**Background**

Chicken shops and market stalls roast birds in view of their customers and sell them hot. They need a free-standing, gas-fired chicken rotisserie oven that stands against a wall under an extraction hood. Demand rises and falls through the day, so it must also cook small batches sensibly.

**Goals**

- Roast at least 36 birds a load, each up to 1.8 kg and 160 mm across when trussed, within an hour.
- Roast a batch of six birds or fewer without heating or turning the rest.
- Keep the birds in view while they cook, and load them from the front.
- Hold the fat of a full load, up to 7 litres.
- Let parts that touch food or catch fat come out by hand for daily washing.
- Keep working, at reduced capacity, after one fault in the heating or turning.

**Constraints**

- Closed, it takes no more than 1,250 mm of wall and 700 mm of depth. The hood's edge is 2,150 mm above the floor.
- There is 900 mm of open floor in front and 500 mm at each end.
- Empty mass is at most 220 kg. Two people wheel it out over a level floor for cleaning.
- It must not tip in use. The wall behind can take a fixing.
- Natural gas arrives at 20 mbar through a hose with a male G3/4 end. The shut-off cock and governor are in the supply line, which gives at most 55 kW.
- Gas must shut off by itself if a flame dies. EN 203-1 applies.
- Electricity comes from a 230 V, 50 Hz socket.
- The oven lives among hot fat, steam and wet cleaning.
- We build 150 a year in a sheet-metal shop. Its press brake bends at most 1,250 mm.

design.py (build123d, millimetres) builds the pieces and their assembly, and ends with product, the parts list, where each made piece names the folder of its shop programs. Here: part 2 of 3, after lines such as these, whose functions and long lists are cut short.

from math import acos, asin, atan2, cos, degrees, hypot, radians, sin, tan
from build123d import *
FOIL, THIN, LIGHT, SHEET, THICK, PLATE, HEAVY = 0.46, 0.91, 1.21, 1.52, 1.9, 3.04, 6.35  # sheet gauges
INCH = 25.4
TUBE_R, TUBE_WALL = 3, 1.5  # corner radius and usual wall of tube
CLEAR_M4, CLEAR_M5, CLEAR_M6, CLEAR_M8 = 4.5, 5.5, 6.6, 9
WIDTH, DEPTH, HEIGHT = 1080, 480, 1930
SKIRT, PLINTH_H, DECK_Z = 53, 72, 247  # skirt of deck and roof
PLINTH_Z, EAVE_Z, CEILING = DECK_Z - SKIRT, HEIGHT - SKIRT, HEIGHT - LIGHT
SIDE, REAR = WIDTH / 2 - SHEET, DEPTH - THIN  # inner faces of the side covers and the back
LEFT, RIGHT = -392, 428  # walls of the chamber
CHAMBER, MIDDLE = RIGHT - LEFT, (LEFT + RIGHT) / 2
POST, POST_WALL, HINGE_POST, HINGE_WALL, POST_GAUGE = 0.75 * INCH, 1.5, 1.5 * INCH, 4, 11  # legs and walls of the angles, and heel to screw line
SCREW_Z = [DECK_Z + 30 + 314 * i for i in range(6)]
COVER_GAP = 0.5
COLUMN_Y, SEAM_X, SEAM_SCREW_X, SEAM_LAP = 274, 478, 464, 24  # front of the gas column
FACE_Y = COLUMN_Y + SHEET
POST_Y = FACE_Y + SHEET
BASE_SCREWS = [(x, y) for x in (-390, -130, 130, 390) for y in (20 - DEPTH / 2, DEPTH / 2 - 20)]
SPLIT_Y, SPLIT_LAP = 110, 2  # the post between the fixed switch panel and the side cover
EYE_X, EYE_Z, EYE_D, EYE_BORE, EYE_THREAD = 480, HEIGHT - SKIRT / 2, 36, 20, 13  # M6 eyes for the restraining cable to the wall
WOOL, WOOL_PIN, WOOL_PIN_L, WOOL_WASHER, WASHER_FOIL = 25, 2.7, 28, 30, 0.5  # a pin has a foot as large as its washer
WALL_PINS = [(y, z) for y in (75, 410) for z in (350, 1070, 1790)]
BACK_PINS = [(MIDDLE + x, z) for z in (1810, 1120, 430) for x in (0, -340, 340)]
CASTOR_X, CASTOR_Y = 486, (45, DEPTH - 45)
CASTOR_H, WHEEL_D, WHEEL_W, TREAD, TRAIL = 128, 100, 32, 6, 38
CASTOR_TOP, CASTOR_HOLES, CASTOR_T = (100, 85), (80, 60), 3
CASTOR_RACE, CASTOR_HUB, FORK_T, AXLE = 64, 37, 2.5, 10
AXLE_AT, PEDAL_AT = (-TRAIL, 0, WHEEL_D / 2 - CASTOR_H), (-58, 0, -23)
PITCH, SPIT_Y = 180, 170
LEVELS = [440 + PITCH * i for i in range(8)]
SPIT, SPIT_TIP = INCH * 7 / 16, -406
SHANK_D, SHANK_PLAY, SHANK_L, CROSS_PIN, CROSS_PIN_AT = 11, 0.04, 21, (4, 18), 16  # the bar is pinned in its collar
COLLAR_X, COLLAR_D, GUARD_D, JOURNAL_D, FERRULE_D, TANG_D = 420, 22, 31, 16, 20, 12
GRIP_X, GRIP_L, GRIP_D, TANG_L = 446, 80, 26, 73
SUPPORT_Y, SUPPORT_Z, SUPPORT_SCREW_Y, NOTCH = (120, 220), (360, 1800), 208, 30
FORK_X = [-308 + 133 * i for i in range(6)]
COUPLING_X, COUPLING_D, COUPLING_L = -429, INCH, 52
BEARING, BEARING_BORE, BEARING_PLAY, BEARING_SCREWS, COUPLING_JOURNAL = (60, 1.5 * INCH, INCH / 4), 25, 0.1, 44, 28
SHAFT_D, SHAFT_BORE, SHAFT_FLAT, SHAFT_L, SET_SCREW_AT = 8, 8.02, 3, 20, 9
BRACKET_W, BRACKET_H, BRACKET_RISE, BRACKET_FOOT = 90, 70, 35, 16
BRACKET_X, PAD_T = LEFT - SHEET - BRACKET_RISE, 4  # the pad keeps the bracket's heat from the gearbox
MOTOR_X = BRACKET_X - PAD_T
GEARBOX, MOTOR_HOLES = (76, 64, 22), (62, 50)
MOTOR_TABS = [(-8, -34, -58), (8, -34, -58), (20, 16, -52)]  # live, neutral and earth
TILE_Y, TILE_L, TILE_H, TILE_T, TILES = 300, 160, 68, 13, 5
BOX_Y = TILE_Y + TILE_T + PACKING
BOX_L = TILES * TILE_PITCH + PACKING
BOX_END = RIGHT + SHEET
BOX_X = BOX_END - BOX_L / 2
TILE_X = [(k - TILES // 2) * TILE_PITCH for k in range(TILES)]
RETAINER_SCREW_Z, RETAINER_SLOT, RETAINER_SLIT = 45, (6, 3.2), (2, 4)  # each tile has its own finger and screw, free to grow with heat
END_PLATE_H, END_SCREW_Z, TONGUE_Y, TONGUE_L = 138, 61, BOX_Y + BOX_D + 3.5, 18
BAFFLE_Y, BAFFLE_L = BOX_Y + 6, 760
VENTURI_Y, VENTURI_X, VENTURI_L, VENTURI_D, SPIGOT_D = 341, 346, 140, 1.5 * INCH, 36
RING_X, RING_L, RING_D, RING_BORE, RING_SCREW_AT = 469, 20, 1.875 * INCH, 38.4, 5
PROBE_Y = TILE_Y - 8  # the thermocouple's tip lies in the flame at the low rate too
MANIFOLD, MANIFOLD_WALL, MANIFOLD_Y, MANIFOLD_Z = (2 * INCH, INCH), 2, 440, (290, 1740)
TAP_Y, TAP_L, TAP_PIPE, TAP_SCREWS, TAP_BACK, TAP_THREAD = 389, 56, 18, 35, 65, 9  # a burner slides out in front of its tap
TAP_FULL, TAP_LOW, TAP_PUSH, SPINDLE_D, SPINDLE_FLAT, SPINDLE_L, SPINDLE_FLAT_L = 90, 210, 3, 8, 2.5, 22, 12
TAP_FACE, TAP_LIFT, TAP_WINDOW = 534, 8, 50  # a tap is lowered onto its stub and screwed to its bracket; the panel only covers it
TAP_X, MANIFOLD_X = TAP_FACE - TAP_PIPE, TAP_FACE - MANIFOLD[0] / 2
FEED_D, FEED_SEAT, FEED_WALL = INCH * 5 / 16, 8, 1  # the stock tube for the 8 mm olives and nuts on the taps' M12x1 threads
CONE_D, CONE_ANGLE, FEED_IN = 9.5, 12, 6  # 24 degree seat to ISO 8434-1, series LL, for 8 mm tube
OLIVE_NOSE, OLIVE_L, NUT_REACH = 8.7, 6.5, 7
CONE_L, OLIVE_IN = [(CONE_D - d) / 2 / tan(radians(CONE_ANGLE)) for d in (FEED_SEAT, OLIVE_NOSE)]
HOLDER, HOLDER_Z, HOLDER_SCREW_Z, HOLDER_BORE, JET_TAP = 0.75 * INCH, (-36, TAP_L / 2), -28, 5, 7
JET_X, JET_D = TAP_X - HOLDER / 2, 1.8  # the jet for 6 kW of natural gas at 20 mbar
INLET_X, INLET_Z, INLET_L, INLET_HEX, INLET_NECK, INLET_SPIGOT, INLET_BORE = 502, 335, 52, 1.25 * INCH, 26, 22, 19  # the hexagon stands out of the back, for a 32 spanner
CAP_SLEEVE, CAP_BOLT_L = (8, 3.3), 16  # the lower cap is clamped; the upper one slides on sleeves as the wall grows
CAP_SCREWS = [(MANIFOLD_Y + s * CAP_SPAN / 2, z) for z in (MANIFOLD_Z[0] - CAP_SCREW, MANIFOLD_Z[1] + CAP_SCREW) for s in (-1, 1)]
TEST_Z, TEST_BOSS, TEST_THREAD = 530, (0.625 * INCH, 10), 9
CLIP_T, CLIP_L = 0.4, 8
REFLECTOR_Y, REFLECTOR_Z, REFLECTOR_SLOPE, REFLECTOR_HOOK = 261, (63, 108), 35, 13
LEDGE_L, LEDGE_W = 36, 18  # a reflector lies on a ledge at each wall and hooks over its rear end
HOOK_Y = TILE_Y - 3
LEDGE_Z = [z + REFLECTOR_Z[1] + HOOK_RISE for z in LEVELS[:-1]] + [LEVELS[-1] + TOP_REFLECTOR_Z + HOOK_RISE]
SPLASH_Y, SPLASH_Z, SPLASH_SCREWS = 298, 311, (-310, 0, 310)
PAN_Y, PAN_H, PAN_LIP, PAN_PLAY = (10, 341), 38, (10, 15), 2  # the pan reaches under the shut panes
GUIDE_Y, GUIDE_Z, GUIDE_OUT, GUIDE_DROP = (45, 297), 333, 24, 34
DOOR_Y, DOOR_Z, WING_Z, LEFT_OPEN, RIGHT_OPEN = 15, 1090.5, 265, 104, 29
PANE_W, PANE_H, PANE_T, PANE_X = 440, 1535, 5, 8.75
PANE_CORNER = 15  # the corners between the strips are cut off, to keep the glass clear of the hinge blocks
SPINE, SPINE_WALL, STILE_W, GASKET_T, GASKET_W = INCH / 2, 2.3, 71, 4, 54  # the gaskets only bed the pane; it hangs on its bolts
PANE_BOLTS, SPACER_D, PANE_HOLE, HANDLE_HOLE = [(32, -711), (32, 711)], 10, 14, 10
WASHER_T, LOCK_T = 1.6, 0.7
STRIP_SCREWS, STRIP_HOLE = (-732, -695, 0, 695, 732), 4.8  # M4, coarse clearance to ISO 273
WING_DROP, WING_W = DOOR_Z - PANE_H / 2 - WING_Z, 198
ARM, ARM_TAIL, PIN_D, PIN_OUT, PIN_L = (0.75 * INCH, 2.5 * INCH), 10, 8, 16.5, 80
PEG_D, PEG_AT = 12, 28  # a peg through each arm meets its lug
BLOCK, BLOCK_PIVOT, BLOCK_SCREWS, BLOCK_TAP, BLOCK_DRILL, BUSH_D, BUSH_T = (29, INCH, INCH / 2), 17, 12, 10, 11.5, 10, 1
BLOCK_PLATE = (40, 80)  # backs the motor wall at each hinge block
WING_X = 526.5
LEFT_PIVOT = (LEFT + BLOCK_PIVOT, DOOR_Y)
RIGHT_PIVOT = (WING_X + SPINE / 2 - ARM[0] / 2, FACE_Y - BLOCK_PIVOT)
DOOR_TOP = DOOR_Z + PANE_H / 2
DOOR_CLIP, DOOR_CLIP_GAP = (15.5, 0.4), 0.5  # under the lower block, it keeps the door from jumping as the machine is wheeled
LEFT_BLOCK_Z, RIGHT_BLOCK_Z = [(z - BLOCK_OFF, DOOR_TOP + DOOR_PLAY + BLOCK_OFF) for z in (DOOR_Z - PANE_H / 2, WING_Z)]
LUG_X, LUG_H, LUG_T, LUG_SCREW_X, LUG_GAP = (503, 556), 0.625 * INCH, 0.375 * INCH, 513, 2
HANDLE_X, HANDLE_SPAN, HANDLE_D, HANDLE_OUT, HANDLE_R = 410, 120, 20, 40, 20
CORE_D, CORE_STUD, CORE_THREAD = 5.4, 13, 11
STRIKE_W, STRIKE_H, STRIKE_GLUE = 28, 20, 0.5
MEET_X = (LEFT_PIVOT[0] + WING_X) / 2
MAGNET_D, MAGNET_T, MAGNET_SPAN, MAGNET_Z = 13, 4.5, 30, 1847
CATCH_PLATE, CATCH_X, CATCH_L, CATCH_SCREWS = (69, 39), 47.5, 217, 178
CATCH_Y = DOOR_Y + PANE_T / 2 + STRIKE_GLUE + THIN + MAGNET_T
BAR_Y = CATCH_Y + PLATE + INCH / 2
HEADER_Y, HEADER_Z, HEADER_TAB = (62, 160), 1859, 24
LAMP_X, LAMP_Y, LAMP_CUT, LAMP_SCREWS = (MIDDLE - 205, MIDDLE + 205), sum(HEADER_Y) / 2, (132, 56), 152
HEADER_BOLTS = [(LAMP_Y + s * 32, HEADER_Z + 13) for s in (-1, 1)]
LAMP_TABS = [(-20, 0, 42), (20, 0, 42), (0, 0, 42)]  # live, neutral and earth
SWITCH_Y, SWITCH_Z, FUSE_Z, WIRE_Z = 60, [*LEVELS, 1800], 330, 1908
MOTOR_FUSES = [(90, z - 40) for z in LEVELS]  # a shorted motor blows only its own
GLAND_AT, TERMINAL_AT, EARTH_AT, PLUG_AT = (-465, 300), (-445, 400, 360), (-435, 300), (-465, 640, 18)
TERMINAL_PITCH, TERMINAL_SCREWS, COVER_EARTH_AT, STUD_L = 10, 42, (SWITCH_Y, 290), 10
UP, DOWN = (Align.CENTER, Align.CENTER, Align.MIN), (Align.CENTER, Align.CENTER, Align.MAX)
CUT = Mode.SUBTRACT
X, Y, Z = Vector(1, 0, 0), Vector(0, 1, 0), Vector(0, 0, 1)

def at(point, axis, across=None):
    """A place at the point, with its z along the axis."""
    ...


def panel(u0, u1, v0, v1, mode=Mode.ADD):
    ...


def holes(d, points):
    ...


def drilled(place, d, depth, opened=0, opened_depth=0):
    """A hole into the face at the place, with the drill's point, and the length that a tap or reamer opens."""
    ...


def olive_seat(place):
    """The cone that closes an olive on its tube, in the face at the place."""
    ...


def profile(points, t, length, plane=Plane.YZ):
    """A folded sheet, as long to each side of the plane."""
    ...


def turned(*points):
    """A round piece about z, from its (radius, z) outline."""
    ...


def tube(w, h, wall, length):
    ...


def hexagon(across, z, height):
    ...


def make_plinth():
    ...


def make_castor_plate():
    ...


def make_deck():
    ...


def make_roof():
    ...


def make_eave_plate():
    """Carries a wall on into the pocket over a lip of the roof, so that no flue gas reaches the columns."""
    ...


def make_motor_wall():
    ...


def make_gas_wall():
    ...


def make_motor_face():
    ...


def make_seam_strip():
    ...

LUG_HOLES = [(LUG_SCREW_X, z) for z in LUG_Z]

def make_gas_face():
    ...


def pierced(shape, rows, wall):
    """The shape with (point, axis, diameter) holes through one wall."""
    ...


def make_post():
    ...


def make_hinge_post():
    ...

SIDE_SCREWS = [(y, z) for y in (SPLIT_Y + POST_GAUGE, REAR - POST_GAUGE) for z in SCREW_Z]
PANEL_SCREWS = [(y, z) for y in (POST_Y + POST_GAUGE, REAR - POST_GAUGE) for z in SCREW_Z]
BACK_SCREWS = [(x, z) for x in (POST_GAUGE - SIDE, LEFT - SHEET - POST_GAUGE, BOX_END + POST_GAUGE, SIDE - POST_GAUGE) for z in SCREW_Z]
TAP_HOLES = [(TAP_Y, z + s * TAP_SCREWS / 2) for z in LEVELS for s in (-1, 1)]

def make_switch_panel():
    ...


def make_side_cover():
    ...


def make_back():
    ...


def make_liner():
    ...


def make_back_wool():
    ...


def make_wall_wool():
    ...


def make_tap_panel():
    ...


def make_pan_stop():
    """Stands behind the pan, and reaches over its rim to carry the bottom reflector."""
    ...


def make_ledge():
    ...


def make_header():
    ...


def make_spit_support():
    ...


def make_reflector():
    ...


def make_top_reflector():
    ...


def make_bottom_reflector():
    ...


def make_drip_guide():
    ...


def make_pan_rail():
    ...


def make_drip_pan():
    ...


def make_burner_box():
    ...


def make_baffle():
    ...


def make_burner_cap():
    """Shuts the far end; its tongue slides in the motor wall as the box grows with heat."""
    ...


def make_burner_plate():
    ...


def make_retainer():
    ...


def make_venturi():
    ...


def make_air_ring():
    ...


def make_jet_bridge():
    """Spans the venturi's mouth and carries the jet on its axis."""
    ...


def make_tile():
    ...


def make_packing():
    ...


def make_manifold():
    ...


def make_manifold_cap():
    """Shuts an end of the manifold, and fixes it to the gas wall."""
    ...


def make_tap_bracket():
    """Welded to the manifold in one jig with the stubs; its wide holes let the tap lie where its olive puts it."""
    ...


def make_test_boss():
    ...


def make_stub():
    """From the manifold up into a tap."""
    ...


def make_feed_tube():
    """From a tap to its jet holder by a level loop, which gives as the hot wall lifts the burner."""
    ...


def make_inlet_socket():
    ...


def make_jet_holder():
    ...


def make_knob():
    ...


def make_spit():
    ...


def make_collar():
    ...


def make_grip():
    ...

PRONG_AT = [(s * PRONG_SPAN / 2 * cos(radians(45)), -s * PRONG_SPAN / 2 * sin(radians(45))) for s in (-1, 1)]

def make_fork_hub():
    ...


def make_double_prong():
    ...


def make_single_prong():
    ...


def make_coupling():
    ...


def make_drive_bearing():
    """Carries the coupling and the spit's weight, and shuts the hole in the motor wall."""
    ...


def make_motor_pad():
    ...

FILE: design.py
def make_motor_bracket():
    w, foot, rise = BRACKET_W / 2, BRACKET_W / 2 + BRACKET_FOOT, BRACKET_RISE - THICK
    with BuildPart() as part:
        add(profile([(-foot, rise), (-w, rise), (-w, 0), (w, 0), (w, rise), (foot, rise)], THICK, BRACKET_H, Plane.XZ))
        Hole(COUPLING_D / 2 + 2)
        with GridLocations(*MOTOR_HOLES, 2, 2):
            Hole(CLEAR_M4 / 2)
    return part.part


# ---- Doors

def door_strip(drop, screws=(), notched=False):
    with BuildPart() as part:
        with BuildSketch(Plane.XZ):
            panel(-SPINE / 2, STILE_W - SPINE / 2, -PANE_H / 2 - drop, PANE_H / 2)
            holes(CLEAR_M6, PANE_BOLTS)
            if screws:
                holes(STRIP_HOLE, [(0, z) for z in screws])
            if notched:  # round the arms
                for z0, z1 in ((PANE_H / 2 - ARM[1] - 3, PANE_H / 2), (-PANE_H / 2 - drop, ARM[1] + 3 - PANE_H / 2 - drop)):
                    panel(-SPINE / 2, ARM[0] - SPINE / 2 + 3, z0, z1, CUT)
        extrude(amount=THICK / 2, both=True)
    return part.part


def make_left_stile():
    return door_strip(0)


def make_left_strip():
    return door_strip(0, STRIP_SCREWS)


def make_wing_stile():
    return door_strip(WING_DROP)


def make_wing_strip():
    return door_strip(WING_DROP, STRIP_SCREWS[:-1], True)


LEFT_SPINE_HOLES = [((0, SPINE / 2, PANE_H / 2 + z), Y, 4) for z in STRIP_SCREWS]  # M4, through both walls
WING_SPINE_HOLES = [((0, -SPINE / 2, WING_DROP + PANE_H / 2 + z), -Y, 4) for z in STRIP_SCREWS[:-1]]


def make_left_spine():
    return pierced(tube(SPINE, SPINE, SPINE_WALL, PANE_H), LEFT_SPINE_HOLES, SPINE)


def make_wing_spine():
    return pierced(tube(SPINE, SPINE, SPINE_WALL, PANE_H + WING_DROP), WING_SPINE_HOLES, SPINE)


ARM_REACH = RIGHT_PIVOT[1] - DOOR_Y - SPINE / 2
ARM_HOLES = [((0, ARM[1] / 2, ARM_REACH - back), Y, d + 0.1) for back, d in ((0, PIN_D), (PEG_AT, PEG_D))]


def make_arm():
    return pierced(tube(*ARM, TUBE_WALL, ARM_REACH + ARM_TAIL), ARM_HOLES, ARM[1])


def make_wing_panel():
    with BuildPart() as part:
        Box(LIGHT, WING_W, PANE_H + WING_DROP, align=(Align.MAX, Align.MAX, Align.MAX))
    return part.part


def make_gasket():
    with BuildPart() as part:
        with BuildSketch(Plane.XZ):
            panel(PANE_X, PANE_X + GASKET_W, -PANE_H / 2, PANE_H / 2)
            holes(SPACER_D + 0.4, PANE_BOLTS)
        extrude(amount=GASKET_T / 2, both=True)
    return part.part


HANDLE_HOLES = [(HANDLE_X, s * HANDLE_SPAN / 2) for s in (-1, 1)]


def make_pane():
    with BuildPart() as part:
        with BuildSketch(Plane.XZ):
            panel(PANE_X, PANE_X + PANE_W, -PANE_H / 2, PANE_H / 2)
            chamfer(vertices().group_by(Axis.X)[0], PANE_CORNER)
            holes(PANE_HOLE, PANE_BOLTS)
            holes(HANDLE_HOLE, HANDLE_HOLES)
        extrude(amount=PANE_T / 2, both=True)
    return part.part


def bow(d, start):
    """A round bar along the handle's centre line, with both legs ending at z = start."""
    half = HANDLE_SPAN / 2
    with BuildPart() as part:
        with BuildLine(Plane.XZ):
            FilletPolyline((-half, start), (-half, HANDLE_OUT), (half, HANDLE_OUT), (half, start), radius=HANDLE_R)
        with BuildSketch(Plane((-half, 0, start))):
            Circle(d / 2)
        sweep()
    return part.part


def make_handle():
    with BuildPart() as part:
        add(bow(HANDLE_D, 0))
        add(bow(CORE_D, -CORE_STUD), mode=CUT)
        with BuildSketch(Plane.YZ):  # draft on the feet
            lift = HANDLE_D * tan(radians(0.6))
            Polygon((-HANDLE_D, -1), (HANDLE_D, -1), (HANDLE_D, lift), (0, 0), (-HANDLE_D, lift), align=None)
        extrude(amount=HANDLE_SPAN, both=True, mode=CUT)
    return part.part


def make_handle_core():
    with BuildPart() as part:
        add(bow(CORE_D, -CORE_STUD))
        with Locations((0, 0, -CORE_STUD)), GridLocations(HANDLE_SPAN, 1, 2, 1):
            Cylinder(3, CORE_THREAD, align=UP)  # M6, rolled
    return part.part


def make_strike():
    half = PANE_T / 2 + STRIKE_GLUE
    return profile([(-half, -STRIKE_H), (-half, 0), (half, 0), (half, -STRIKE_H)], THIN, STRIKE_W)


def make_hinge_block():
    with BuildPart() as part:
        with Locations((BLOCK[0] / 2 - BLOCK_PIVOT, 0)):
            Box(*BLOCK)
        Hole(BUSH_D / 2)
        for s in (-1, 1):
            drilled(at((-BLOCK_PIVOT, s * BLOCK_SCREWS / 2, 0), -X), 4.2, BLOCK_DRILL, 5, BLOCK_TAP)  # M5
    return part.part


def make_block_plate():
    with BuildPart() as part:
        with BuildSketch(Plane.YZ):
            panel(SHEET, SHEET + BLOCK_PLATE[0], -BLOCK[2] / 2, BLOCK_PLATE[1] - BLOCK[2] / 2)
            holes(CLEAR_M5, [(DOOR_Y + s * BLOCK_SCREWS / 2, 0) for s in (-1, 1)])
        extrude(amount=PLATE / 2, both=True)
    return part.part


def make_stop_lug():
    with BuildPart() as part:
        with BuildSketch(Plane.XZ):
            panel(LUG_X[0] - LUG_SCREW_X, LUG_X[1] - LUG_SCREW_X, -LUG_H / 2, LUG_H / 2)
            holes(CLEAR_M6, [(0, 0)])
        extrude(amount=LUG_T)
    return part.part


CATCH_HOLES = [((0, INCH / 2, (CATCH_L + s * CATCH_SCREWS) / 2), Y, CLEAR_M5) for s in (-1, 1)]


def make_catch_bar():
    return pierced(tube(INCH, INCH, TUBE_WALL, CATCH_L), CATCH_HOLES, INCH)

def make_catch_plate():
    with BuildPart() as part:
        with BuildSketch(Plane.XZ):
            with Locations((0, EAVE_Z - COVER_GAP - CATCH_PLATE[1] / 2 - MAGNET_Z)):
                RectangleRounded(*CATCH_PLATE, 2)
            holes(3, [(-MAGNET_SPAN / 2, 0), (MAGNET_SPAN / 2, 0)])  # M3
        extrude(amount=-PLATE)
    return part.part


# ---- Bought parts

def make_castor_top():
    with BuildPart() as part:
        with BuildSketch():
            RectangleRounded(*CASTOR_TOP, 7.5)
            with GridLocations(*CASTOR_HOLES, 2, 2):
                Circle(4.5, mode=CUT)
        extrude(amount=-CASTOR_T)
        add(turned((0, -CASTOR_T), (23, -CASTOR_T), (29, -7.5), (6, -7.5), (6, -15.7), (9, -15.7), (6, -18.7), (0, -18.7)))  # upper race and king pin
    return part.part

def make_castor_fork():
    top, outer = -13, CASTOR_HUB + 2 * FORK_T
    with BuildPart() as part:
        with BuildSketch(Plane.XZ):
            with Locations(AXLE_AT[::2]):
                Circle(13)
            panel(-CASTOR_RACE / 2, CASTOR_RACE / 2, top - 4, top)
            make_hull()
            Polygon((-CASTOR_RACE / 2, top), (PEDAL_AT[0] - 8, top - 5), (PEDAL_AT[0] - 8, top - 17), (-40, top - 24), (0, top - 24), align=None)
        extrude(amount=outer / 2, both=True)
        with Locations((0, 0, top - FORK_T)):
            Box(4 * WHEEL_D, CASTOR_HUB, CASTOR_H, align=DOWN, mode=CUT)
        with Locations((-CASTOR_RACE / 2 - WHEEL_D / 2, 0, top)):
            Box(WHEEL_D, CASTOR_HUB, 20, mode=CUT)
        add(turned((0, top), (CASTOR_RACE / 2, top), (29, -7.6), (0, -7.6)))  # lower race
        with Locations((0, 0, top)):
            Cylinder(6.1, 20, mode=CUT)
        for point, r, length in ((AXLE_AT, AXLE / 2, outer + 14), (PEDAL_AT, 2.5, outer + 2)):
            with Locations(at(point, Y)):
                Cylinder(r, length)
        for s in (-1, 1):
            with BuildSketch(Plane(Vector(AXLE_AT) + s * outer / 2 * Y, z_dir=s * Y)):
                RegularPolygon(8, 6, major_radius=False)
            extrude(amount=6)
    return part.part


def make_castor_wheel():
    r, w, hub = WHEEL_D / 2 - TREAD, WHEEL_W / 2, CASTOR_HUB / 2 - 0.2
    half = [(AXLE / 2 + 0.1, hub), (11, hub), (13, 6), (r - 6, 6), (r - 4, w), (r, w), (r, 5), (r + 2, 5)]  # a rib keys the tread
    return turned(*half, *[(u, -v) for u, v in half[::-1]])


def make_castor_tread():
    with BuildPart() as part:
        Cylinder(WHEEL_D / 2, WHEEL_W)
        fillet(part.edges().filter_by(GeomType.CIRCLE), 4)
        add(make_castor_wheel(), mode=CUT)
        Hole(WHEEL_D / 2 - TREAD)
    return part.part


def make_castor_pedal():
    with BuildPart() as part:
        with BuildSketch(Plane.XZ):
            Polygon((4, -4), (4, 4), (-20, 4), (-46, -5), (-58, 2), (-60, -1), (-47, -9), (-19, 0), (-6, -4), align=None)
            Circle(2.6, mode=CUT)
        extrude(amount=CASTOR_HUB / 2 - 0.4, both=True)
    return part.part


def make_tap_body():
    with BuildPart() as part:
        with BuildSketch():
            SlotOverall(TAP_SCREWS + 10, 10)
            holes(4, [(-TAP_SCREWS / 2, 0), (TAP_SCREWS / 2, 0)])
        extrude(amount=-4)
        add(turned((0, 0), (13, 0), (13, -33), (10, -35), (10, -58), (6.5, -58), (6.5, -TAP_BACK), (4, -TAP_BACK), (4, -58), (0, -58)))  # with the magnet housing
        with Locations(at((0, 0, -TAP_PIPE), X)):
            Cylinder(7.5, TAP_L - 18)
            Cylinder(6, TAP_L)
            Cylinder(4, TAP_L, mode=CUT)
        for s in (-1, 1):
            olive_seat(at((s * TAP_L / 2, 0, -TAP_PIPE), s * X))
        add(turned((0, 0), (4.1, 0), (4.1, -4), (6.05, -4), (6.05, -24), (0, -24)), mode=CUT)
    return part.part


def make_tap_plug():
    with BuildPart() as part:
        add(turned((4.05, -4), (6, -4), (6, -24), (0, -24), (0, -11.5), (4.05, -11.5)))
        with Locations(at((0, 0, -TAP_PIPE), Y)):
            Cylinder(2, 16, mode=CUT)
    return part.part


def make_tap_spindle():
    with BuildPart() as part:
        with Locations((0, 0, SPINDLE_L)):
            Cylinder(SPINDLE_D / 2, SPINDLE_L + 8, align=DOWN)
        with Locations((0, SPINDLE_FLAT + SPINDLE_D / 2, SPINDLE_L)):
            Box(SPINDLE_D, SPINDLE_D, SPINDLE_FLAT_L, align=DOWN, mode=CUT)
    return part.part


def make_knob_clip():
    """A spring steel sleeve whose flat is bowed in to grip the spindle, and whose barbs bite the knob; both are drawn flat"""
    with BuildPart() as part:
        with BuildSketch(Plane.XY.offset(SPINDLE_L)):
            Circle(SPINDLE_D / 2 + CLIP_T)
            panel(SPINDLE_FLAT + CLIP_T, SPINDLE_D, -SPINDLE_D, SPINDLE_D, CUT)
            offset(amount=-CLIP_T, mode=CUT)
        extrude(amount=-CLIP_L)
    return part.part


def make_olive():
    """Its nose lies in the cone, below z = 0."""
    r, nose, belly = FEED_D / 2, OLIVE_NOSE / 2, OLIVE_NOSE / 2 + OLIVE_L / 2 * tan(radians(CONE_ANGLE))
    return turned((r, -OLIVE_IN), (nose, -OLIVE_IN), (belly, OLIVE_L / 2 - OLIVE_IN), (nose, OLIVE_L - OLIVE_IN), (r, OLIVE_L - OLIVE_IN))


def make_tube_nut():
    seat = OLIVE_L - 2 * OLIVE_IN
    with BuildPart() as part:
        hexagon(14, -NUT_REACH, 2 * NUT_REACH)
        Hole(FEED_SEAT / 2 + 0.1)
        with Locations((0, 0, seat)):
            Cylinder(6, NUT_REACH + seat, align=DOWN, mode=CUT)  # M12x1
        olive_seat(at((0, 0, seat), -Z))
    return part.part


def make_wool_pin():
    pin, foot = WOOL_PIN / 2, WOOL_WASHER / 2
    return turned((0, 0), (foot, 0), (foot, WASHER_FOIL), (pin, WASHER_FOIL), (pin, WOOL_PIN_L), (0, WOOL_PIN_L))


def make_tether_eye():
    with BuildPart() as part:
        add(turned((0, -EYE_THREAD), (2.4, -EYE_THREAD), (3, 0.6 - EYE_THREAD), (3, 0), (10, 0), (10, 2.7), (2.2, 6), (0, 6)))
        with Locations(at((0, 0, EYE_D / 2), Y)):
            Torus((EYE_D + EYE_BORE) / 4, (EYE_D - EYE_BORE) / 4)
    return part.part


def nipple(outline, across, height, bore):
    """A brass fitting: thread below z = 0, hexagon above it."""
    with BuildPart() as part:
        add(turned(*outline))
        hexagon(across, 0, height)
        if bore:
            add(turned(*bore), mode=CUT)
    return part.part


def make_jet():
    return nipple([(0, -6), (4, -6), (4, 4.5), (3, 6.5), (0, 6.5)], 10, 4.5, [(0, -6), (2, -6), (2, 2.75), (JET_D / 2, 3.9), (JET_D / 2, 6.5), (0, 6.5)])


def make_test_point():
    return nipple([(0, -TEST_THREAD), (4, -TEST_THREAD), (4, 12), (4.5, 13), (4.5, 17), (3.5, 19), (0, 19)], 12, 5, None)


def make_probe():
    return nipple([(0, -25), (1.5, -24), (1.5, -16), (3, -14), (3, 10), (0, 10)], 10, 3, None)


def make_probe_nut():
    return nipple([(0, -6), (4, -6), (4, 6), (0, 6)], 9, 6, None)


def make_motor():
    with BuildPart() as part:
        with BuildSketch():
            RectangleRounded(*GEARBOX[:2], 6)
            with GridLocations(*MOTOR_HOLES, 2, 2):
                Circle(CLEAR_M4 / 2, mode=CUT)
        extrude(amount=-GEARBOX[2])
        with Locations((0, 0, -GEARBOX[2])):
            Cylinder(12, 44, align=DOWN)  # rotor bearings
        with Locations((0, -10, -GEARBOX[2] - 8)):
            Box(48, 60, 16, align=DOWN)  # laminations
        with Locations((0, -34, -GEARBOX[2] - 2)):
            Box(30, 24, 28, align=DOWN)  # coil
        with Locations(*MOTOR_TABS):
            Box(4.8, 0.8, 7, align=UP)
        with Locations((0, 0, -GEARBOX[2] - 44)):
            Cylinder(22, 8, align=DOWN)  # fan
        Cylinder(SHAFT_D / 2 + 0.02, 15, align=DOWN, mode=CUT)
        with Locations((0, 0, -10)):
            Cylinder(8.2, 4, mode=CUT)
    return part.part


def make_motor_shaft():
    with BuildPart() as part:
        with Locations((0, 0, SHAFT_L)):
            Cylinder(SHAFT_D / 2, SHAFT_L + 14.8, align=DOWN)
        with Locations((0, 0, -10)):
            Cylinder(8, 4)  # hub of the last gear
        with Locations((SHAFT_FLAT + SHAFT_D / 2, 0, SHAFT_L)):
            Box(SHAFT_D, SHAFT_D, 15, align=DOWN, mode=CUT)
    return part.part


def make_lamp_housing():
    with BuildPart() as part:
        with BuildSketch():
            RectangleRounded(LAMP_SCREWS + 16, LAMP_CUT[1] + 14, 5)
            holes(CLEAR_M4, [(-LAMP_SCREWS / 2, 0), (LAMP_SCREWS / 2, 0)])
        extrude(amount=-1)
        Box(LAMP_CUT[0] - 4, LAMP_CUT[1] - 4, 35, align=UP)
        with Locations((0, 0, -1)):
            Box(LAMP_CUT[0] - 6, LAMP_CUT[1] - 6, 35, align=UP, mode=CUT)
        with Locations((-44, 0, 14), (44, 0, 14)):
            Box(10, 14, 20, align=UP)  # R7s holders
        with Locations(*LAMP_TABS):
            Box(0.8, 6.3, 7, align=DOWN)
    return part.part


def make_lamp_bulb():
    with BuildPart() as part:
        with Locations(at((0, 0, 21), X)):
            Cylinder(5, 78)
    return part.part


def make_lamp_glass():
    with BuildPart() as part:
        with Locations((0, 0, -1)):
            Box(LAMP_CUT[0] - 6, LAMP_CUT[1] - 6, 4, align=UP)
    return part.part


SWITCH_TABS = [(0, -3.5, -22), (0, 3.5, -22)]


def snap_body(d, bezel, depth):
    """A round panel part with two sprung wings behind the sheet."""
    with BuildPart() as part:
        add(turned((0, 2), (bezel / 2 - 1, 2), (bezel / 2, 1), (bezel / 2, 0), (d / 2 - 0.15, 0), (d / 2 - 0.15, -depth), (0, -depth)))
        with BuildSketch(Plane.XZ):
            Polygon((-d / 2 - 0.6, -THIN - 0.1), (-d / 2 + 1, -12), (d / 2 - 1, -12), (d / 2 + 0.6, -THIN - 0.1), align=None)
        extrude(amount=1.5, both=True)
    return part.part


def make_switch():
    with BuildPart() as part:
        add(snap_body(20, 23, 14))
        Sphere(8.5, mode=CUT)
        with Locations(*SWITCH_TABS):
            Box(4.8, 0.8, 8.5, align=UP)
    return part.part


def make_rocker():
    with BuildPart() as part:
        Sphere(8.3)
        with BuildSketch(Plane.YZ):
            Polygon((-10, -4), (10, -4), (10, 5.4), (0, 1.8), (-10, 1.8), align=None)
        extrude(amount=10, both=True, mode=Mode.INTERSECT)
    return part.part


FUSE_TABS = [(0, -3, -38), (0, 3, -38)]


def make_fuse_holder():
    with BuildPart() as part:
        add(turned((0, 2), (7, 2), (8, 1), (8, 0), (6, 0), (6, -30), (0, -30)))  # M12x1
        Cylinder(5.5, 7, align=UP)
        with Locations(*FUSE_TABS):
            Box(4.8, 0.8, 8.5, align=UP)
    return part.part


def make_terminal_block():
    with BuildPart() as part:
        Box(3 * TERMINAL_PITCH + 2, 20, 16, align=UP)
        with BuildSketch():
            SlotOverall(TERMINAL_SCREWS + 12, 12)
            holes(CLEAR_M4, [(-TERMINAL_SCREWS / 2, 0), (TERMINAL_SCREWS / 2, 0)])
        extrude(amount=3)
        with Locations(*[at((i * TERMINAL_PITCH, 0, 7), Y) for i in (-1, 0, 1)]):
            Cylinder(3, 20, mode=CUT)
    return part.part


def make_terminal():
    return turned((1.6, -7), (3, -7), (3, 7), (1.6, 7))


def make_ring_terminal():
    with BuildPart() as part:
        with BuildSketch():
            Circle(4.75)
            panel(0, 14, -1.7, 1.7)
            Circle(2.65, mode=CUT)
        extrude(amount=0.8)
        with Locations(at((12, 0, 2), X)):
            Cylinder(2, 6)
    return part.part


def make_gland():
    return nipple([(0, -8), (8, -8), (8, 5.5), (10, 7), (10, 20), (7.5, 25), (0, 25)], 19, 3.5, [(0, -8), (4, -8), (4, 25), (0, 25)])


def make_wire_bush():
    return nipple([(0, -7), (5, -7), (5, 3), (0, 3)], 13, 3, [(0, -7), (4, -7), (3.5, -6), (3.5, 2), (4.5, 3), (0, 3)])


def make_plug():
    with BuildPart() as part:
        add(turned((0, 0), (6, 0), (8, 20), (18, 32), (18, 52), (0, 52)))
        with Locations((-9.5, 0, 52), (9.5, 0, 52)):
            Cylinder(2.4, 19, align=UP)
    return part.part


def make_magnet():
    return turned((1.7, 0), (MAGNET_D / 2, 0), (MAGNET_D / 2, MAGNET_T), (3.5, MAGNET_T), (1.7, MAGNET_T - 1.8))


def make_bush():
    return turned((PIN_D / 2 + 0.02, BUSH_T), (7.5, BUSH_T), (7.5, 0), (BUSH_D / 2, 0), (BUSH_D / 2, -6.5), (PIN_D / 2 + 0.02, -6.5))


def make_earth_stud():
    return turned((0, 0), (3.25, 0), (3.25, 1), (2.5, 1), (2.5, STUD_L - 0.5), (2, STUD_L), (0, STUD_L))


def ring(bore, d, height):
    return turned((bore / 2, 0), (d / 2, 0), (d / 2, height), (bore / 2, height))


def pin(d, length):
    return turned((0, 0), (d / 2 - 0.6, 0), (d / 2, 0.6), (d / 2, length - 0.6), (d / 2 - 0.6, length), (0, length))


def nut(d, across, height, dome=0):
    with BuildPart() as part:
        hexagon(across, 0, height)
        if dome:
            r = 0.475 * across
            Cylinder(r, dome - r, align=UP)
            with Locations((0, 0, dome - r)):
                Sphere(r, arc_size1=0, align=UP)
        Cylinder(d / 2, 1.2 * d if dome else height, align=UP, mode=CUT)
    return part.part


PITCHES = {4: 0.7, 5: 0.8, 6: 1, 8: 1.25}
WELD_NUTS = {4: (9, 3.5), 5: (10, 4), 8: (14, 6.5)}  # across flats and height, to DIN 929
FLANGE_NUTS = {5: (8, 5, 11.8), 6: (10, 6, 14.2)}  # across flats, height and flange, to DIN 6923


def weld_nut(d):
    return nut(d, *WELD_NUTS[d])


def flange_nut(d):
    """Teeth under the flange lock it; they aren't drawn"""
    across, height, flange = FLANGE_NUTS[d]
    with BuildPart() as part:
        add(nut(d, across, height))
        add(turned((d / 2, 0), (flange / 2, 0), (flange / 2, 0.2 * d), (d / 2, 0.5 * d)))
    return part.part


def screw(d, length, head_d, head_h, kind="pan"):
    with BuildPart() as part:
        tip = 0.8 * d if kind == "tapping" else 0.5
        add(turned((0, -length), (max(d / 2 - tip, 0.4), -length), (d / 2, tip - length), (d / 2, 0), (0, 0)))
        if kind == "hex":
            hexagon(head_d, 0, head_h)
        elif kind == "countersunk":
            add(turned((0, 0), (head_d / 2, 0), (d / 2, -head_h), (0, -head_h)))
        elif kind != "set":
            top = 0.45 if kind == "cap" else 0.3
            add(turned((0, 0), (head_d / 2, 0), (head_d / 2, (2 * top - 0.1) * head_h), (top * head_d, head_h), (0, head_h)))
        if kind in ("pan", "tapping"):
            with Locations((0, 0, head_h)):
                for turn in (0, 90):
                    Box(0.5 * head_d, 0.9, head_h, rotation=(0, 0, turn), mode=CUT)
        elif kind != "hex":
            with BuildSketch(Plane.XY.offset(head_h if kind in ("cap", "button") else 0)):
                RegularPolygon(d * (0.25 if kind == "set" else 0.35), 6, major_radius=False)
            extrude(amount=-0.4 * d, mode=CUT)
    return part.part


def make_flange_bolt():
    with BuildPart() as part:
        add(screw(5, CAP_BOLT_L, 8, 5.4, "hex"))
        add(turned((0, 0), (5.9, 0), (5.9, 1), (4, 1.8), (0, 1.8)))
    return part.part


WING_SCREW_L = 10


def make_wing_screw():
    with BuildPart() as part:
        add(turned((0, -WING_SCREW_L), (1.6, -WING_SCREW_L), (2, 0.4 - WING_SCREW_L), (2, 0), (4, 0), (3.5, 4.6), (0, 4.6)))
        with BuildSketch(Plane.XZ):
            Polygon((-3, 1), (3, 1), (10, 6), (9.5, 9.5), (6.5, 10.5), (2, 4.6), (-2, 4.6), (-6.5, 10.5), (-9.5, 9.5), (-10, 6), align=None)
        extrude(amount=1, both=True)
    return part.part


def swing_limit(corner, face):
    """The angle at which a face, so far from its pivot, meets a corner."""
    return degrees(atan2(corner[1], corner[0]) + acos(face / hypot(*corner)))


if __name__ == "__main__":
    CENTRE = Pos(0, DEPTH / 2)
    levels = [Pos(0, 0, z) for z in LEVELS]
    spits = [at((0, SPIT_Y, z), X, Z - Y) for z in LEVELS]
    motors = [at((MOTOR_X, SPIT_Y, z), X, Y) for z in LEVELS]
    taps = [at((TAP_FACE, TAP_Y, z), X, Z) for z in LEVELS]  # gas comes in from below
    knobs = [t * Rot(0, 0, 90) for t in taps]
    unions = [at((TAP_X, y, z + s * TAP_L / 2), s * Z, Y) for z in LEVELS for y, s in ((TAP_Y, -1), (TAP_Y, 1), (VENTURI_Y, 1))]
    test_point = at((INLET_X, MANIFOLD_Y + INCH / 2, TEST_Z), Y)
    boxes = [Pos(BOX_X, BOX_Y, z) for z in LEVELS]
    retainers = [b * Rot(0, turn, 0) for b in boxes for turn in (0, 180)]
    rings = [at((RING_X, VENTURI_Y, z), X, -Y) for z in LEVELS]
    motor_holes = [m * p for m in motors for p in GridLocations(*MOTOR_HOLES, 2, 2)]
    forks = [[s * Pos(0, 0, x) * Rot(0, 0, 180 * (0 < k < 5)) for k, x in enumerate(FORK_X)] for s in spits]  # screws of the double forks face the back
    castor_tops = [Pos(x, y, CASTOR_H) for y in CASTOR_Y for x in (-CASTOR_X, CASTOR_X)]
    castor_holes = [c * p for c in castor_tops for p in GridLocations(*CASTOR_HOLES, 2, 2)]
    castors = [c * Rot(0, 0, turn) for c, turn in zip(castor_tops, (180, 180, 180, 0))]
    left = Pos(*LEFT_PIVOT, DOOR_Z) * Rot(0, 0, -LEFT_OPEN)
    wing = Pos(*RIGHT_PIVOT) * Rot(0, 0, RIGHT_OPEN)
    right = wing * Pos(WING_X - RIGHT_PIVOT[0], DOOR_Y - RIGHT_PIVOT[1], DOOR_Z) * Rot(0, 0, 180)
    doors = [(left, -1), (right, 1)]  # each with the side of its y that faces out
    skin = SPINE / 2 + THICK
    blocks = [at((*LEFT_PIVOT, z), s * Z, X) for z, s in zip(LEFT_BLOCK_Z, (1, -1))] + [at((*RIGHT_PIVOT, z), s * Z, -Y) for z, s in zip(RIGHT_BLOCK_Z, (1, -1))]
    handles = [d * at((HANDLE_X, out * PANE_T / 2, 0), out * Y, Z) for d, out in doors]
    handle_nuts = [d * at((x, -out * PANE_T / 2, z), -out * Y) for d, out in doors for x, z in HANDLE_HOLES]
    pane_bolts = [d * at((x, 0, z), out * Y) for d, out in doors for x, z in PANE_BOLTS]
    magnets = [at((MEET_X + s * MAGNET_SPAN / 2, CATCH_Y, MAGNET_Z), -Y) for s in (-1, 1)]
    lamps = [Pos(x, LAMP_Y, HEADER_Z) for x in LAMP_X]
    switches = [at((-SIDE - THIN, SWITCH_Y, z), -X, -Y) for z in SWITCH_Z]
    fuse = at((-SIDE - THIN, SWITCH_Y, FUSE_Z), -X, -Y)
    motor_fuses = [at((-SIDE - THIN, y, z), -X, -Y) for y, z in MOTOR_FUSES]
    terminals = at(TERMINAL_AT, -X, Z)
    studs = [at((*EARTH_AT, DECK_Z), Z, Y), at((-SIDE, *COVER_EARTH_AT), X, Y)]  # the carcass and the switch panel each have their own
    gland = at((GLAND_AT[0], DEPTH, GLAND_AT[1]), Y)
    eyes = [at((s * EYE_X, DEPTH, EYE_Z), Y, Z) for s in (-1, 1)]
    cap_screws = [at((BOX_END, y, z), X) for y, z in CAP_SCREWS]

    header_bolts = [at((x, y, z), inward, Z) for x, inward in ((LEFT, X), (RIGHT, -X)) for y, z in HEADER_BOLTS]
    catch_screws = [Pos(CATCH_X + s * CATCH_SCREWS / 2, BAR_Y, EAVE_Z) for s in (-1, 1)]
    lamp_screws = [p * Pos(s * LAMP_SCREWS / 2, 0) for p in lamps for s in (-1, 1)]
    hangers = [at((LEFT - SHEET, y, z), -X) for y, z in WALL_PINS] + [at((x, REAR, z), -Y) for x, z in BACK_PINS]
    sides = [(LEFT, 0), (RIGHT, 180)]
    m4_long = screw(4, 8, 8, 3.1)
    m4, m8, tapping, dome_nut = screw(4, 6, 8, 3.1), screw(8, 16, 13, 5.3, "hex"), screw(4.2, 9.5, 8, 3.5, "tapping"), nut(6, 10, 4.8, 12)

    def each(shape, places):
        return [place * shape for place in places]

    assembly = Compound(children=[
        CENTRE * Pos(0, 0, DECK_Z) * make_deck(),  # Deck-1
        CENTRE * Pos(0, 0, PLINTH_Z) * make_plinth(),  # Plinth-1
        *each(make_castor_plate(), [Pos(0, 0, CASTOR_H + HEAVY / 2) * Rot(0, turn, 0) * Pos(CASTOR_X, 0) for turn in (180, 0)]),  # Castor plate
        *each(tapping, [CENTRE * at((x, y, PLINTH_Z - THICK), -Z) for x, y in BASE_SCREWS]),  # Base screw
        *each(make_castor_top(), castor_tops),  # Castor top
        *each(make_castor_fork(), castors),  # Castor fork
        *each(make_castor_wheel(), [c * at(AXLE_AT, Y) for c in castors]),  # Castor wheel
        *each(make_castor_tread(), [c * at(AXLE_AT, Y) for c in castors]),  # Castor tread
        *each(make_castor_pedal(), [c * Pos(PEDAL_AT) for c in castors]),  # Castor pedal
        *each(m8, [h * at((0, 0, -CASTOR_T), -Z) for h in castor_holes]),  # Castor bolt
        *each(weld_nut(8), [h * Pos(0, 0, HEAVY) for h in castor_holes]),  # Castor nut
        CENTRE * Pos(0, 0, HEIGHT) * make_roof(),  # Roof-1
        *each(make_eave_plate(), [Pos(x, y) * Rot(0, 0, turn) for x, y, turn in ((LEFT - SHEET / 2, 0, 0), (LEFT - SHEET / 2, DEPTH, 180), (RIGHT + SHEET / 2, DEPTH, 180))]),  # Eave plate
        *each(make_tether_eye(), eyes),  # Tether eye
        *each(flange_nut(6), [e * at((0, 0, -LIGHT), -Z) for e in eyes]),  # Eye nut
        Pos(LEFT, 0) * make_motor_wall(),  # Motor wall-1
        Pos(RIGHT, 0) * make_gas_wall(),  # Gas wall-1
        make_motor_face(),  # Motor face-1
        Pos(0, FACE_Y) * make_gas_face(),  # Gas face-1
        Pos(0, COLUMN_Y) * make_seam_strip(),  # Seam strip-1
        *each(tapping, [at((SEAM_SCREW_X, COLUMN_Y, z), -Y) for z in SCREW_Z]),  # Seam screw
        *each(make_post(), [Pos(x, y, DECK_Z) * Rot(0, 0, turn) for x, y, turn in ((-SIDE, SHEET, 0), (-SIDE, REAR, -90), (SIDE, REAR, 180), (LEFT - SHEET, REAR, 180), (BOX_END, REAR, -90), (-SIDE, SPLIT_Y, 0))]),  # Post
        Pos(SIDE, POST_Y, DECK_Z) * Rot(0, 0, 90) * make_hinge_post(),  # Hinge post-1
        Pos(-SIDE, 0) * make_side_cover(),  # Side cover-1
        Pos(-SIDE, 0) * make_switch_panel(),  # Switch panel-1
        Pos(0, REAR) * make_back(),  # Back-1
        Pos(0, REAR - WASHER_FOIL) * make_back_wool(),  # Back wool-1
        Pos(0, REAR - WASHER_FOIL - WOOL - FOIL) * make_liner(),  # Liner-1
        Pos(LEFT - SHEET - WASHER_FOIL, 0) * make_wall_wool(),  # Wall wool-1
        *each(make_wool_pin(), hangers),  # Wool pin
        *each(ring(WOOL_PIN, WOOL_WASHER, WASHER_FOIL), [h * Pos(0, 0, WASHER_FOIL + WOOL + FOIL * (k >= len(WALL_PINS))) for k, h in enumerate(hangers)]),  # Wool washer
        Pos(SIDE, 0) * make_tap_panel(),  # Tap panel-1
        *each(tapping, [at((x, DEPTH, z), Y) for x, z in BACK_SCREWS]),  # Cover screw
        *each(tapping, [at((-SIDE - THIN, y, z), -X) for y, z in SIDE_SCREWS]),  # Cover screw
        *each(tapping, [at((WIDTH / 2, y, z), X) for y, z in PANEL_SCREWS[6:]]),  # Cover screw
        *each(m4, [at((WIDTH / 2, y, z), X) for y, z in PANEL_SCREWS[:6]]),  # Panel screw
        Pos(MIDDLE, PAN_Y[1], DECK_Z) * make_pan_stop(),  # Pan stop-1
        *each(make_ledge(), [Pos(x, HOOK_Y, z) * Rot(REFLECTOR_SLOPE, 0, 0) * Pos(0, -LEDGE_L / 2 - 3, -THIN) * Rot(0, 0, turn) for z in LEDGE_Z for x, turn in sides]),  # Ledge
        Pos(MIDDLE, LAMP_Y, HEADER_Z) * make_header(),  # Header-1
        *each(screw(5, 12, 8, 3.5, "hex"), [b * Pos(0, 0, LIGHT) for b in header_bolts]),  # Header bolt
        *each(flange_nut(5), [b * at((0, 0, -SHEET), -Z) for b in header_bolts]),  # Header nut
        Pos(RIGHT, 0) * make_spit_support(),  # Spit support-1
        *each(make_wing_screw(), [at((BOX_END, SUPPORT_SCREW_Y, z), X, Z) for z in LEVELS]),  # Support screw
        *each(make_reflector(), [Pos(MIDDLE, 0) * level for level in levels[:-1]]),  # Reflector
        Pos(MIDDLE, 0) * levels[-1] * make_top_reflector(),  # Top reflector-1
        Pos(MIDDLE, SPLASH_Y, SPLASH_Z) * make_bottom_reflector(),  # Bottom reflector-1
        *each(tapping, [at((MIDDLE + x, SPLASH_Y, SPLASH_Z), -Y) for x in SPLASH_SCREWS]),  # Reflector screw
        *each(make_drip_guide(), [Pos(x, sum(GUIDE_Y) / 2, GUIDE_Z) * Rot(0, 0, turn) for x, turn in sides]),  # Drip guide
        *each(make_pan_rail(), [Pos(x, sum(GUIDE_Y) / 2, DECK_Z + PAN_H + PAN_PLAY) * Rot(0, 0, turn) for x, turn in sides]),  # Pan rail
        Pos(MIDDLE, sum(PAN_Y) / 2, DECK_Z) * make_drip_pan(),  # Drip pan-1
        *each(make_burner_box(), boxes),  # Burner box
        *each(make_baffle(), [Pos(BOX_END - BOX_L + BAFFLE_L / 2 + 5, BAFFLE_Y, z) for z in LEVELS]),  # Baffle
        *each(make_burner_cap(), [Pos(BOX_END - BOX_L, 0, z) for z in LEVELS]),  # Burner cap
        *each(make_burner_plate(), [Pos(BOX_END, VENTURI_Y, z) for z in LEVELS]),  # Burner plate
        *each(make_venturi(), [at((VENTURI_X, VENTURI_Y, z), X) for z in LEVELS]),  # Venturi
        *each(make_air_ring(), rings),  # Air ring
        *each(screw(4, 5, 0, 0, "set"), [r * at((VENTURI_D / 2 + 5, 0, RING_SCREW_AT), X) for r in rings]),  # Ring screw
        *each(make_jet_bridge(), [Pos(BOX_END + SHEET, VENTURI_Y, z) for z in LEVELS]),  # Jet bridge
        *each(make_packing(), boxes),  # Packing
        *each(make_tile(), [Pos(BOX_X + x, TILE_Y, z) for z in LEVELS for x in TILE_X]),  # Tile
        *each(make_retainer(), retainers),  # Retainer
        *each(screw(2.9, 6.5, 5.5, 2.4, "tapping"), [r * at((x, -THIN, RETAINER_SCREW_Z), -Y) for r in retainers for x in TILE_X]),  # Retainer screw
        *each(tapping, [at((BOX_END + SHEET, VENTURI_Y, z + s * END_SCREW_Z), X) for z in LEVELS for s in (-1, 1)]),  # Burner screw
        *each(make_probe(), [at((BOX_END, PROBE_Y, z), X, Z) for z in LEVELS]),  # Thermocouple
        *each(nut(6, 10, 3.2), [at((RIGHT, PROBE_Y, z), -X, Z) for z in LEVELS]),  # Probe locknut
        *each(make_probe_nut(), [t * at((0, 0, -TAP_BACK - 1), -Z) for t in taps]),  # Thermocouple nut
        Pos(MANIFOLD_X, MANIFOLD_Y, MANIFOLD_Z[0]) * make_manifold(),  # Manifold-1
        *each(make_manifold_cap(), [at((BOX_END, MANIFOLD_Y, z), s * Z, X) for z, s in zip(MANIFOLD_Z, (-1, 1))]),  # Manifold cap
        *each(ring(5.3, *CAP_SLEEVE), cap_screws[2:]),  # Manifold sleeve
        *each(make_flange_bolt(), [c * Pos(0, 0, grip) for c, grip in zip(cap_screws, (PLATE, PLATE, CAP_SLEEVE[1], CAP_SLEEVE[1]))]),  # Manifold screw
        *each(flange_nut(5), [c * at((0, 0, -SHEET), -Z) for c in cap_screws]),  # Manifold nut
        *each(make_tap_bracket(), [Pos(TAP_FACE, TAP_Y, z) for z in LEVELS]),  # Tap bracket
        at((INLET_X, MANIFOLD_Y + INCH / 2, INLET_Z), Y, Z) * make_inlet_socket(),  # Inlet socket-1
        test_point * make_test_boss(),  # Test boss-1
        test_point * Pos(0, 0, TEST_BOSS[1]) * ring(8.2, 12, 1),  # Test ring-1
        test_point * Pos(0, 0, TEST_BOSS[1] + 1) * make_test_point(),  # Test point-1
        *each(make_stub(), [Pos(TAP_X, TAP_Y, z) for z in LEVELS]),  # Stub
        *each(make_feed_tube(), [Pos(TAP_X, TAP_Y, z) for z in LEVELS]),  # Feed tube
        *each(make_olive(), unions),  # Olive
        *each(make_tube_nut(), unions),  # Tube nut
        *each(make_tap_body(), taps),  # Tap body
        *each(make_tap_plug(), taps),  # Tap plug
        *each(make_tap_spindle(), taps),  # Tap spindle
        *each(m4, [at((TAP_FACE + THICK, y, z), X) for y, z in TAP_HOLES]),  # Tap screw
        *each(make_jet_holder(), [at((TAP_X, VENTURI_Y, z), Z, -X) for z in LEVELS]),  # Jet holder
        *each(screw(5, 25, 8.5, 5, "cap"), [at((JET_X + HOLDER, VENTURI_Y, z + HOLDER_SCREW_Z), X) for z in LEVELS]),  # Holder screw
        *each(weld_nut(5), [at((JET_X - THICK, VENTURI_Y, z + HOLDER_SCREW_Z), -X) for z in LEVELS]),  # Holder nut
        *each(make_jet(), [at((JET_X, VENTURI_Y, z), -X) for z in LEVELS]),  # Jet
        *each(make_knob(), knobs),  # Knob
        *each(make_knob_clip(), knobs),  # Knob clip
        *each(make_motor_bracket(), [m * Pos(0, 0, PAD_T) for m in motors]),  # Motor bracket
        *each(make_motor_pad(), motors),  # Motor pad
        *each(make_drive_bearing(), [at((LEFT - SHEET, SPIT_Y, z), X, Y) for z in LEVELS]),  # Drive bearing
        *each(m4_long, [at((LEFT, SPIT_Y + s * BEARING_SCREWS / 2, z), X) for z in LEVELS for s in (-1, 1)]),  # Bearing screw
        *each(make_motor(), motors),  # Motor
        *each(screw(4, 35, 8, 3.1), [h * at((0, 0, -GEARBOX[2]), -Z) for h in motor_holes]),  # Motor screw
        *each(weld_nut(4), [h * Pos(0, 0, PAD_T + THICK) for h in motor_holes]),  # Motor nut
        *each(make_motor_shaft(), [s * Pos(0, 0, MOTOR_X) for s in spits]),  # Motor shaft
        *each(make_coupling(), [s * Pos(0, 0, COUPLING_X) for s in spits]),  # Coupling
        *each(screw(5, 8, 0, 0, "set"), [s * at((SHAFT_FLAT + 8, 0, COUPLING_X + SET_SCREW_AT), X) for s in spits]),  # Coupling screw
        *each(make_spit(), [s * Pos(0, 0, SPIT_TIP) for s in spits]),  # Spit
        *each(make_collar(), [s * Pos(0, 0, COLLAR_X) for s in spits]),  # Collar
        *each(ring(2.4, *CROSS_PIN), [s * at((-CROSS_PIN[1] / 2, 0, COLLAR_X + CROSS_PIN_AT), X) for s in spits]),  # Collar pin
        *each(make_grip(), [s * Pos(0, 0, GRIP_X) for s in spits]),  # Grip
        *each(make_fork_hub(), [f for row in forks for f in row]),  # Fork hub
        *each(make_wing_screw(), [f * at((SPIT / 2 + WING_SCREW_L, 0, 0), X, Y) for row in forks for f in row]),  # Wing screw
        *each(make_double_prong(), [f * Pos(*p) for row in forks for f in row[1:-1] for p in PRONG_AT]),  # Double prong
        *each(make_single_prong(), [f * Pos(*p) * Rot(turn, 0, 0) for row in forks for f, turn in ((row[0], 0), (row[-1], 180)) for p in PRONG_AT]),  # Single prong
        *each(make_hinge_block(), blocks),  # Hinge block
        *each(make_bush(), [b * Pos(0, 0, BLOCK[2] / 2) for b in blocks]),  # Bush
        *each(make_block_plate(), [Pos(LEFT - SHEET - PLATE / 2, 0, z) * Rot(0, turn, 0) for z, turn in zip(LEFT_BLOCK_Z, (0, 180))]),  # Block plate
        *each(screw(5, 12, 8.5, 5, "cap"), [b * at((-BLOCK_PIVOT - SHEET - t, s * BLOCK_SCREWS / 2, 0), -X) for b, t in zip(blocks, (PLATE, PLATE, HINGE_WALL, HINGE_WALL)) for s in (-1, 1)]),  # Block screw
        *each(make_stop_lug(), [Pos(x, FACE_Y, z) for x, z in LUG_HOLES]),  # Stop lug
        *each(screw(6, 25, 10.5, 3.3, "button"), [at((x, FACE_Y - LUG_T, z), -Y) for x, z in LUG_HOLES]),  # Lug screw
        *each(flange_nut(6), [at((x, POST_Y + HINGE_WALL, z), Y) for x, z in LUG_HOLES]),  # Lug nut
        left * Pos(0, 0, -PANE_H / 2) * make_left_spine(),  # Left spine-1
        left * Pos(0, THICK / 2 - skin) * make_left_stile(),  # Left stile-1
        left * Pos(0, skin - THICK / 2) * make_left_strip(),  # Left strip-1

        *each(pin(PIN_D, 40), [left * at((0, 0, s * (PANE_H / 2 + PIN_OUT)), -s * Z) for s in (-1, 1)]),  # Left pin

        right * Pos(0, 0, -PANE_H / 2 - WING_DROP) * make_wing_spine(),  # Wing spine-1
        right * Pos(0, skin - THICK / 2) * make_wing_stile(),  # Wing stile-1
        right * Pos(0, THICK / 2 - skin) * make_wing_strip(),  # Wing strip-1
        right * Pos(-SPINE / 2, skin, PANE_H / 2) * make_wing_panel(),  # Wing panel-1
        *each(make_arm(), [wing * at((0, -ARM_REACH, z), Y, X) for z in (WING_Z + ARM[1] / 2, DOOR_TOP - ARM[1] / 2)]),  # Arm
        *each(pin(PIN_D, PIN_L), [wing * at((0, 0, z), s * Z) for z, s in ((WING_Z - PIN_OUT, 1), (DOOR_TOP + PIN_OUT, -1))]),  # Wing pin
        *each(ring(PIN_D, *DOOR_CLIP), [b * at((0, 0, -BLOCK[2] / 2 - DOOR_CLIP_GAP), -Z) for b in blocks[::2]]),  # Door clip
        *each(pin(PEG_D, PIN_L), [wing * at((0, -PEG_AT, z), s * Z) for z, s in ((WING_Z, 1), (DOOR_TOP, -1))]),  # Stop peg
        *each(screw(4, 14, 8, 3.1), [d * at((0, -out * skin, z), -out * Y) for (d, out), row in zip(doors, (STRIP_SCREWS, STRIP_SCREWS[:-1])) for z in row]),  # Strip screw
        *each(make_pane(), [left, right]),  # Pane
        *each(make_gasket(), [d * Pos(0, s * (PANE_T + SPINE) / 4) for d, out in doors for s in (out, -out)]),  # Gasket
        *each(ring(SPACER_D, PANE_HOLE, PANE_T), [b * Pos(0, 0, -PANE_T / 2) for b in pane_bolts]),  # Sleeve
        *each(ring(6.4, SPACER_D, SPINE), [b * Pos(0, 0, -SPINE / 2) for b in pane_bolts]),  # Spacer
        *each(ring(6.4, 10, LOCK_T), [b * at((0, 0, -skin), -Z) for b in pane_bolts]),  # Pane lock washer
        *each(screw(6, 25, 10.5, 3.3, "button"), [b * at((0, 0, -skin - LOCK_T), -Z) for b in pane_bolts]),  # Pane bolt
        *each(ring(6.4, 12, WASHER_T), [b * Pos(0, 0, skin) for b in pane_bolts]),  # Pane washer
        *each(dome_nut, [b * Pos(0, 0, skin + WASHER_T) for b in pane_bolts]),  # Pane nut
        *each(make_handle(), handles),  # Handle
        *each(make_handle_core(), handles),  # Handle core
        *each(ring(6, HANDLE_HOLE, PANE_T), [n * Pos(0, 0, -PANE_T) for n in handle_nuts]),  # Handle sleeve
        *each(ring(6.4, 16, WASHER_T), handle_nuts),  # Handle washer
        *each(dome_nut, [n * Pos(0, 0, WASHER_T) for n in handle_nuts]),  # Handle nut
        *each(make_strike(), [d * Pos(PANE_X + PANE_W - STRIKE_W / 2, 0, PANE_H / 2 + 0.1) for d, out in doors]),  # Strike
        at((CATCH_X - CATCH_L / 2, BAR_Y, EAVE_Z - INCH / 2), X, Y) * make_catch_bar(),  # Catch bar-1
        Pos(MEET_X, CATCH_Y, MAGNET_Z) * make_catch_plate(),  # Catch plate-1
        *each(ring(CLEAR_M5, 10, INCH - 2 * TUBE_WALL), [c * Pos(0, 0, TUBE_WALL - INCH) for c in catch_screws]),  # Catch spacer
